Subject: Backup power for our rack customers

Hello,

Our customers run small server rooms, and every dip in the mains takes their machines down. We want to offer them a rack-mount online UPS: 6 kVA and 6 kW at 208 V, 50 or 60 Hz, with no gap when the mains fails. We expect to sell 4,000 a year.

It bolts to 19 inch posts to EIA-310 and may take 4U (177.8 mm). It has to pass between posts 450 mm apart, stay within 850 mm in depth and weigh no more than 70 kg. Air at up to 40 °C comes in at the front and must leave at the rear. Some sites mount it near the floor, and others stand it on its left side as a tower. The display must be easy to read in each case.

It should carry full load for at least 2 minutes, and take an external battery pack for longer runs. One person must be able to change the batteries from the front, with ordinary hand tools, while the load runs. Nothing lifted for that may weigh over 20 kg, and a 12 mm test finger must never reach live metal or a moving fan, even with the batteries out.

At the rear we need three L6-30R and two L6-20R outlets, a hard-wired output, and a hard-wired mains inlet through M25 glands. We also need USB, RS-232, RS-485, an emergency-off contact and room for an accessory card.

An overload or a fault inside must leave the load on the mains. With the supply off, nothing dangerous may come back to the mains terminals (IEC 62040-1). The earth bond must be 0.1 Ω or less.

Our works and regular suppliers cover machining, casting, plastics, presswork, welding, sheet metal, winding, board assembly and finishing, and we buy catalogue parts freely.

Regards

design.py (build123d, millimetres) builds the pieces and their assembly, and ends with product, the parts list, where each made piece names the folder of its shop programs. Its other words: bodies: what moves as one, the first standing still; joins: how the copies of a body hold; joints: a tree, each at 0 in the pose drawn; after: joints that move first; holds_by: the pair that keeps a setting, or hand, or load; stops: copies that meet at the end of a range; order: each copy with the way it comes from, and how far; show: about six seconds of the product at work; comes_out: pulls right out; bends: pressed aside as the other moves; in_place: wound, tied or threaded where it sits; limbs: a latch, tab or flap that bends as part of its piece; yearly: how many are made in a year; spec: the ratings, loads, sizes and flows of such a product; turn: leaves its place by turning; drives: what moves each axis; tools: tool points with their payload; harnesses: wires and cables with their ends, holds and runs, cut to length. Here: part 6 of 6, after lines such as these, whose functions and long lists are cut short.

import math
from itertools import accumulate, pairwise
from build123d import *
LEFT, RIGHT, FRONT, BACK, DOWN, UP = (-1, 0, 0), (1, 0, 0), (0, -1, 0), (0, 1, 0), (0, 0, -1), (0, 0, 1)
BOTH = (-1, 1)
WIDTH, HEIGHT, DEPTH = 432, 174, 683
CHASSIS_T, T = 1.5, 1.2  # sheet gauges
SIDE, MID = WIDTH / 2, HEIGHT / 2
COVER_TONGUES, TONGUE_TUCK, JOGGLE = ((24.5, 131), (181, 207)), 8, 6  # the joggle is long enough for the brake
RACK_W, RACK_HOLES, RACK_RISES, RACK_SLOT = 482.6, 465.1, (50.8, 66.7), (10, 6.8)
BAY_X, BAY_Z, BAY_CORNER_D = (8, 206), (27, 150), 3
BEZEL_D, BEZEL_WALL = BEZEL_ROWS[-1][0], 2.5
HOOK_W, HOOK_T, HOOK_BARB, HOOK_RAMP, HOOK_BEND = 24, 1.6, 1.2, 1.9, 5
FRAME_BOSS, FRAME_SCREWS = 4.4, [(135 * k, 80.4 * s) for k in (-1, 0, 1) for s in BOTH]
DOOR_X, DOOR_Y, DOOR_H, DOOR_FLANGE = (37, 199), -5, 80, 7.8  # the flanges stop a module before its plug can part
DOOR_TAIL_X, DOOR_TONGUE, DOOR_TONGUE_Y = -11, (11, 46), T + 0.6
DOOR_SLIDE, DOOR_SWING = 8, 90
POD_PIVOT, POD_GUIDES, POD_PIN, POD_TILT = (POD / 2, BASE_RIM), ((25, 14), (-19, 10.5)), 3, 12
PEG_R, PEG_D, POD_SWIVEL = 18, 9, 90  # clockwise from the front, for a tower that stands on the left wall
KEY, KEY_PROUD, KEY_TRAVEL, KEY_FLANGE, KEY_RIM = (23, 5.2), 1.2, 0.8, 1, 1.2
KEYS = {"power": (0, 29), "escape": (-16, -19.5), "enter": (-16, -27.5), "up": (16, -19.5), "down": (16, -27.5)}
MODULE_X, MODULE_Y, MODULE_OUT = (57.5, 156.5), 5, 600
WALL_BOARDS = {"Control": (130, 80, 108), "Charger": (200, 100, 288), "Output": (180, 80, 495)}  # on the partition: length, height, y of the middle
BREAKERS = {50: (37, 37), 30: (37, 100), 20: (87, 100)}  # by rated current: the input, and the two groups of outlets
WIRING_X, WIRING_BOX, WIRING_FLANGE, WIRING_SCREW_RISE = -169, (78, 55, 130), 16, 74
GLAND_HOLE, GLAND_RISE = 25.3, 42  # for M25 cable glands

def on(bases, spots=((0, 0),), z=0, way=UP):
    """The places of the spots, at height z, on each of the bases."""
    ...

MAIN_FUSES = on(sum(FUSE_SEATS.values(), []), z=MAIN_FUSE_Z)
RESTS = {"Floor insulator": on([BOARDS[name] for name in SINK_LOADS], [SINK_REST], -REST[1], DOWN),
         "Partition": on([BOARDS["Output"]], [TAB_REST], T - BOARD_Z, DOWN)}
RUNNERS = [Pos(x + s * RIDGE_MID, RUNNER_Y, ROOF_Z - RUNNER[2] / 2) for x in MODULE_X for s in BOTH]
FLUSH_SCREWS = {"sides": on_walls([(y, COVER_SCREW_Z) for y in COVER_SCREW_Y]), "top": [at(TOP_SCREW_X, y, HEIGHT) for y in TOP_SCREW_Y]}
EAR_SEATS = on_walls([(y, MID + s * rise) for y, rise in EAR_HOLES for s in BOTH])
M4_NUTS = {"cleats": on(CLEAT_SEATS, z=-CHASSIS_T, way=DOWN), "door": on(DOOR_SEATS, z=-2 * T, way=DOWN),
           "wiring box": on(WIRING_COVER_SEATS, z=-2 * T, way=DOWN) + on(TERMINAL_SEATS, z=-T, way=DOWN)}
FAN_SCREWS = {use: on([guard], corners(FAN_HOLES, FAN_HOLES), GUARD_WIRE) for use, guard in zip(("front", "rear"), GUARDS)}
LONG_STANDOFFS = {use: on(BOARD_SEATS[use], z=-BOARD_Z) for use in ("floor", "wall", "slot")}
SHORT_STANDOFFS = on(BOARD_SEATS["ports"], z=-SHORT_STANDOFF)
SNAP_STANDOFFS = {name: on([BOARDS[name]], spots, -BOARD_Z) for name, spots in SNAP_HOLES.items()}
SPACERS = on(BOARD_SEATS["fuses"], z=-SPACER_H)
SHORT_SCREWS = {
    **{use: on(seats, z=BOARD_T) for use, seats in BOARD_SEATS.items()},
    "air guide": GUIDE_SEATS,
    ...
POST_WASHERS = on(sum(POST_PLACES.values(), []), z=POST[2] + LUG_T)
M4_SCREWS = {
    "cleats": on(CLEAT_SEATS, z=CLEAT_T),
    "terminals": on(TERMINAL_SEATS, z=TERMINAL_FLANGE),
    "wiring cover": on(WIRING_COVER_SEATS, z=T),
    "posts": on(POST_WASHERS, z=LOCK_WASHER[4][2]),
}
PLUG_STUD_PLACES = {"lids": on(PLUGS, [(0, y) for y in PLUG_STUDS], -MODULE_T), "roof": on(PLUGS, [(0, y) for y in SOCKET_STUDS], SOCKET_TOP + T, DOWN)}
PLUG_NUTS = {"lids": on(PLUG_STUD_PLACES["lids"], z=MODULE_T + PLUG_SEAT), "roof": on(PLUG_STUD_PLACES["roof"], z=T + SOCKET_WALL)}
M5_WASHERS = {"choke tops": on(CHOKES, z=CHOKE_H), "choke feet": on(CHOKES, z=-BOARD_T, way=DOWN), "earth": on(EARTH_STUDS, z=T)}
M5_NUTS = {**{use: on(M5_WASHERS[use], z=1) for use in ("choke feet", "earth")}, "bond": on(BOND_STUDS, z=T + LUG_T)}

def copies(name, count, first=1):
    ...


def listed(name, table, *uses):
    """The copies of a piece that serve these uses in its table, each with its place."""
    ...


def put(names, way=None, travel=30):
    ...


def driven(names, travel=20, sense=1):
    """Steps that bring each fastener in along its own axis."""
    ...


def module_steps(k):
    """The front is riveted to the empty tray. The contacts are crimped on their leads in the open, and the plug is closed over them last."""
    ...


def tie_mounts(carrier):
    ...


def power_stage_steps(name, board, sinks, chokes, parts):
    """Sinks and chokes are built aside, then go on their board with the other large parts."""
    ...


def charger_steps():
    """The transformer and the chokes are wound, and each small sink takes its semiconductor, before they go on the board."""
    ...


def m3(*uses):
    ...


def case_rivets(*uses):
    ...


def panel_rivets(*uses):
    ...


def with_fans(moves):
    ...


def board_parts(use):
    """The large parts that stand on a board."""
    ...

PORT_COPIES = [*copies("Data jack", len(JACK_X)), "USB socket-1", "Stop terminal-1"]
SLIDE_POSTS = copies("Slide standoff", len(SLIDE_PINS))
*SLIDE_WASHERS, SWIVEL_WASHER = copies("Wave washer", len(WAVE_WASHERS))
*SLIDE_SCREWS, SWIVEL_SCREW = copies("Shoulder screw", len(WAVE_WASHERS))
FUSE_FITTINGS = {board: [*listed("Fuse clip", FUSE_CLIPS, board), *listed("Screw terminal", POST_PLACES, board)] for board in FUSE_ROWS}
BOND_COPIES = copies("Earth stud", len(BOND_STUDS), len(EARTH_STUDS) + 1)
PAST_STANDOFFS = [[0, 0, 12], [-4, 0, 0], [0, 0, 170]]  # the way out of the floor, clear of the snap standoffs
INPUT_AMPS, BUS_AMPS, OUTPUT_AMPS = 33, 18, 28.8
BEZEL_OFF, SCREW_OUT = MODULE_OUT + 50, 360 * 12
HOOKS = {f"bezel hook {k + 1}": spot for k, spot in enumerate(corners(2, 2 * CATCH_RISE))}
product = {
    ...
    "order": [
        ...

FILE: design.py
        {"group": "bay roof", "steps": [
            put("Bay roof-1"), put(copies("Bay runner", len(RUNNERS)), DOWN, 90),
            put([*copies("Roof bushing", 4), *listed("Plug stud", PLUG_STUD_PLACES, "roof"), *tie_mounts("Bay roof")], UP),
            put("@socket 1", DOWN, 90), put("@socket 2", DOWN, 90), put(listed("Plug nut", PLUG_NUTS, "roof"), DOWN, 90)]},
        {"group": "bay", "steps": [
            put("Partition-1"), *driven(listed("Clinch nut M4", M4_NUTS, "door")), put(listed("Long standoff", LONG_STANDOFFS, "wall"), RIGHT),
            put(listed("Snap standoff", SNAP_STANDOFFS, *WALL_BOARDS), RIGHT),
            put("@bay floor", RIGHT), put("@bay roof", RIGHT), *driven(panel_rivets("bay floor", "bay roof")), put(tie_mounts("Partition"), LEFT),
            put(listed("Board rest", RESTS, "Partition"), LEFT), put(copies("Edge strip", 2), UP)]},
        {"group": "port board", "steps": [put("Port board-1"), put(PORT_COPIES, UP)]},
        {"group": "wiring box", "steps": [put("Wiring box-1"), put([*copies("Earth stud", 2), *listed("Clinch nut M4", M4_NUTS, "wiring box")], FRONT, 70)]},
        {"group": "card cage", "steps": [put("Card cage-1"), put(listed("Long standoff", LONG_STANDOFFS, "slot"), DOWN)]},
        {"group": "port shelf", "steps": [put("Port shelf-1"), put(copies("Short standoff", len(SHORT_STANDOFFS)), DOWN), put(BOND_COPIES, UP)]},
        {"group": "rear panel", "steps": [
            put("Rear panel-1"), put("@wiring box", FRONT), put("@port shelf", FRONT), put("@card cage", FRONT), *m3("card cage"),
            put([*tie_mounts("Card cage"), *listed("Nut M5", M5_NUTS, "bond")], DOWN, 150),
            put("Slot board-1", UP, 50), *driven(listed("Screw M3x6", SHORT_SCREWS, "slot"), 50),
            put("Terminal block-1", BACK, 90), *driven(listed("Screw M4x8", M4_SCREWS, "terminals"), 70),
            put(listed("Washer M5", M5_WASHERS, "earth"), BACK, 70), put(listed("Nut M5", M5_NUTS, "earth"), BACK, 70),
            {"put": copies("Outlet 20 A", 2), "path": [[0, -6, 0], [0, 0, -15], [0, -100, 0]]}, put([*copies("Outlet 30 A", 3), "Pack socket-1"], FRONT, 100),
            *[put([f"Breaker {amps} A-1", f"Rocker {amps} A-1"], FRONT, 100) for amps in BREAKERS], *m3("outlets", "breakers", "pack socket"),
            put("@port board", FRONT, 100), *m3("ports"),
            put(["Fan frame-2", "Fan rotor-2", "Fan bush-2"], FRONT, 100), put("Fan guard-2", BACK), *driven(listed("Fan screw", FAN_SCREWS, "rear"))]},
        *power_stage_steps("rectifier", "Rectifier board-1", (0, 1), (1, 2), board_parts("Rectifier")),
        *power_stage_steps("inverter", "Inverter board-1", (2, 3), (3,), board_parts("Inverter")),
        *[{"group": f"filter choke {n}", "steps": [put(f"Filter core-{n}"), {"put": [f"Filter winding-{n}"], "in_place": "wound"}, put(f"Filter header-{n}", under)]}
          for n, under in ((1, DOWN), (2, RIGHT))],
        {"group": "input filter", "steps": [put("Input board-1"), put("@filter choke 1", UP, 40), put(board_parts("Input"), UP, 40)]},
        {"group": "output filter", "steps": [put("Output board-1"), put("@filter choke 2", LEFT, 40), put(board_parts("Output"), LEFT, 40)]},
        *charger_steps(),
        *[{"group": f"{board.lower()} board", "steps": [put(f"{board} board-1"), put(fittings, UP)]} for board, fittings in FUSE_FITTINGS.items()],
        {"group": "display board", "steps": [put("Display board-1"), put("LCD-1", FRONT)]},
        {"group": "display base", "steps": [put("Display base-1"), put("Swivel insert-1", BACK)]},
        {"group": "display", "steps": [
            put("Display front-1"), put("Display window-1", FRONT), put(copies("Key", len(KEYS)), BACK), put("Light ring-1", BACK), put("Key mat-1", BACK),
            put("@display board", BACK), put("Display housing-1", BACK), put(copies("Display screw", 3), BACK), put("Tilt pad-1", LEFT), put("Tilt pad-2", RIGHT),
            put("@display base", BACK), put(["Tilt pin-1", "Tilt pin-3"], LEFT), put(["Tilt pin-2", "Tilt pin-4"], RIGHT)]},
        {"group": "door leaf", "steps": [
            put("Door-1"), put("Door grip-1", FRONT), put(tie_mounts("Door"), BACK), put("@display", FRONT), put(SWIVEL_WASHER, BACK), put(SWIVEL_SCREW, BACK)]},
        {"group": "door", "steps": [
            put("Hinge cover-1"), put(SLIDE_POSTS, BACK), put("@door leaf", BACK, 50), put(SLIDE_WASHERS, BACK), put(SLIDE_SCREWS, BACK)]},
        *module_steps(0), *module_steps(1),
        {"group": "bezel", "steps": [
            put("Bezel-1"), put("Mesh-1", BACK, 60), put("Dust filter-1", BACK, 60), put("Filter frame-1", BACK, 60), put(copies("Frame screw", len(FRAME_SCREWS)), BACK, 60)]},

        put("Chassis-1"),
        *driven({**dict(zip(copies("Clinch nut M5", len(EAR_SEATS)), on(EAR_SEATS, way=DOWN))), **listed("Clinch nut M4", M4_NUTS, "cleats")}),
        put(listed("Long standoff", LONG_STANDOFFS, "floor"), DOWN), put(tie_mounts("Chassis"), RIGHT),
        put("@bay", UP, 180), put("@front panel", FRONT, 60),
        *driven({**case_rivets("front", "partition", "bay floor", "bay roof"), **panel_rivets("partition")}),
        {"put": ["Floor insulator-1"], "path": PAST_STANDOFFS}, put(listed("Board rest", RESTS, "Floor insulator"), UP, 180),
        *[{"put": [board], "path": PAST_STANDOFFS} for board in ("@rectifier", "@inverter", "@input filter")], *m3("floor"),
        *[{"put": [board], "path": [[-5, 0, 0], [0, 0, 110]]} for board in ("Control board-1", "@charger", "@output filter")],
        {"put": list(listed("Screw M3x6", SHORT_SCREWS, "wall")), "path": [[-40, 0, 0], [0, 0, 110]]},
        put("@rear panel", BACK, 110), *driven(case_rivets("rear")),
        put("Air guide-1", UP, 110), *m3("air guide"), put(tie_mounts("Air guide"), UP, 70),
        put(copies("Board spacer", len(SPACERS)), UP, 70), put("@fuse board", UP, 70), put("@bypass board", UP, 70), *m3("fuses"),
        put(copies("Main fuse", len(MAIN_FUSES)), UP, 50),
        put(copies("Lock washer M4", len(POST_WASHERS)), UP, 50), *driven(listed("Screw M4x8", M4_SCREWS, "posts"), 50),
        put("@module 1", FRONT, MODULE_OUT), put("@module 2", FRONT, MODULE_OUT),
        {"put": ["@door"], "path": [[BAY_X[1] - DOOR_X[1] - DOOR_TONGUE[0] - 0.5, 0, 0], [0, -40, 0]]}, put("Hinge pin-1", UP, 140), put("Hinge clip-1", FRONT),
        put(copies("Door screw", 2), FRONT),
        {"put": ["Top cover-1"], "path": [[0, TONGUE_TUCK + 1, 0], [0, 0, 40]]}, *driven(listed("Cover screw", FLUSH_SCREWS, "sides", "top")),
        put("Rating label-1", UP), put(["Wiring cover-1", "Slot cover-1", "Pack cover-1"], BACK), put(copies("Blanking plug", 2), BACK),
        *driven(listed("Screw M4x8", M4_SCREWS, "wiring cover")), *m3("slot cover", "pack cover"), put("Stop plug-1", BACK),
        put(["Rail cleat-1", "Left ear-1"], LEFT), put(["Rail cleat-2", "Right ear-1"], RIGHT),
        *driven({**listed("Screw M4x8", M4_SCREWS, "cleats"), **dict(zip(copies("Ear screw", len(EAR_SEATS)), EAR_SEATS))}),
        put("@bezel", FRONT, 70),
    ],
    "show": [
        {"move": {"power key": KEY_TRAVEL}, "seconds": 0.3},
        *with_fans([
            ({"power key": 0, **dict.fromkeys(HOOKS, HOOK_BEND)}, 0.3),
            ({"bezel.slide": 260}, 0.8),
            ({"bezel.turn": 90, "display swivel": POD_SWIVEL, **dict.fromkeys(HOOKS, 0)}, 0.8),
            ({"display swivel": 0, "display tilt": POD_TILT, "lower door screw": SCREW_OUT, "upper door screw": SCREW_OUT}, 0.8),
            ({"display tilt": 0, "door slide": DOOR_SLIDE}, 0.5),
            ({"door": DOOR_SWING}, 1),
            ({"right battery": 220}, 1.2),
            ({"left battery": 120}, 0.8),
        ]),
    ],
    "spec": {
        "size": [RACK_W, DEPTH + BEZEL_D, HEIGHT],
        "grams": 60000,
        "volts": 208, "amps": OUTPUT_AMPS, "watts": 6000, "hz": 60, "ka": 5, "watts_lost": 400, "cooling": "forced air", "ip": 20,
        "mates": [["Left ear-1", "rack 19"], ["Right ear-1", "rack 19"],
                  ["Fuse clip-1", "holder 14x51", MAIN_FUSES[0].position, RIGHT], ["Main fuse-1", "fuse 14x51"],
                  ["Flyback core-1", "ETD core 29"], ["Flyback bobbin-1", "ETD bobbin 29"],
                  *[["Wiring cover-1", "gland hole M25", [WIRING_X, DEPTH + T, MID + s * GLAND_RISE], BACK] for s in BOTH]],
        "swap": {"pull": FRONT, "grip": "Battery handle-2", "release": "door", "live": True, "tools": True},
    },
}
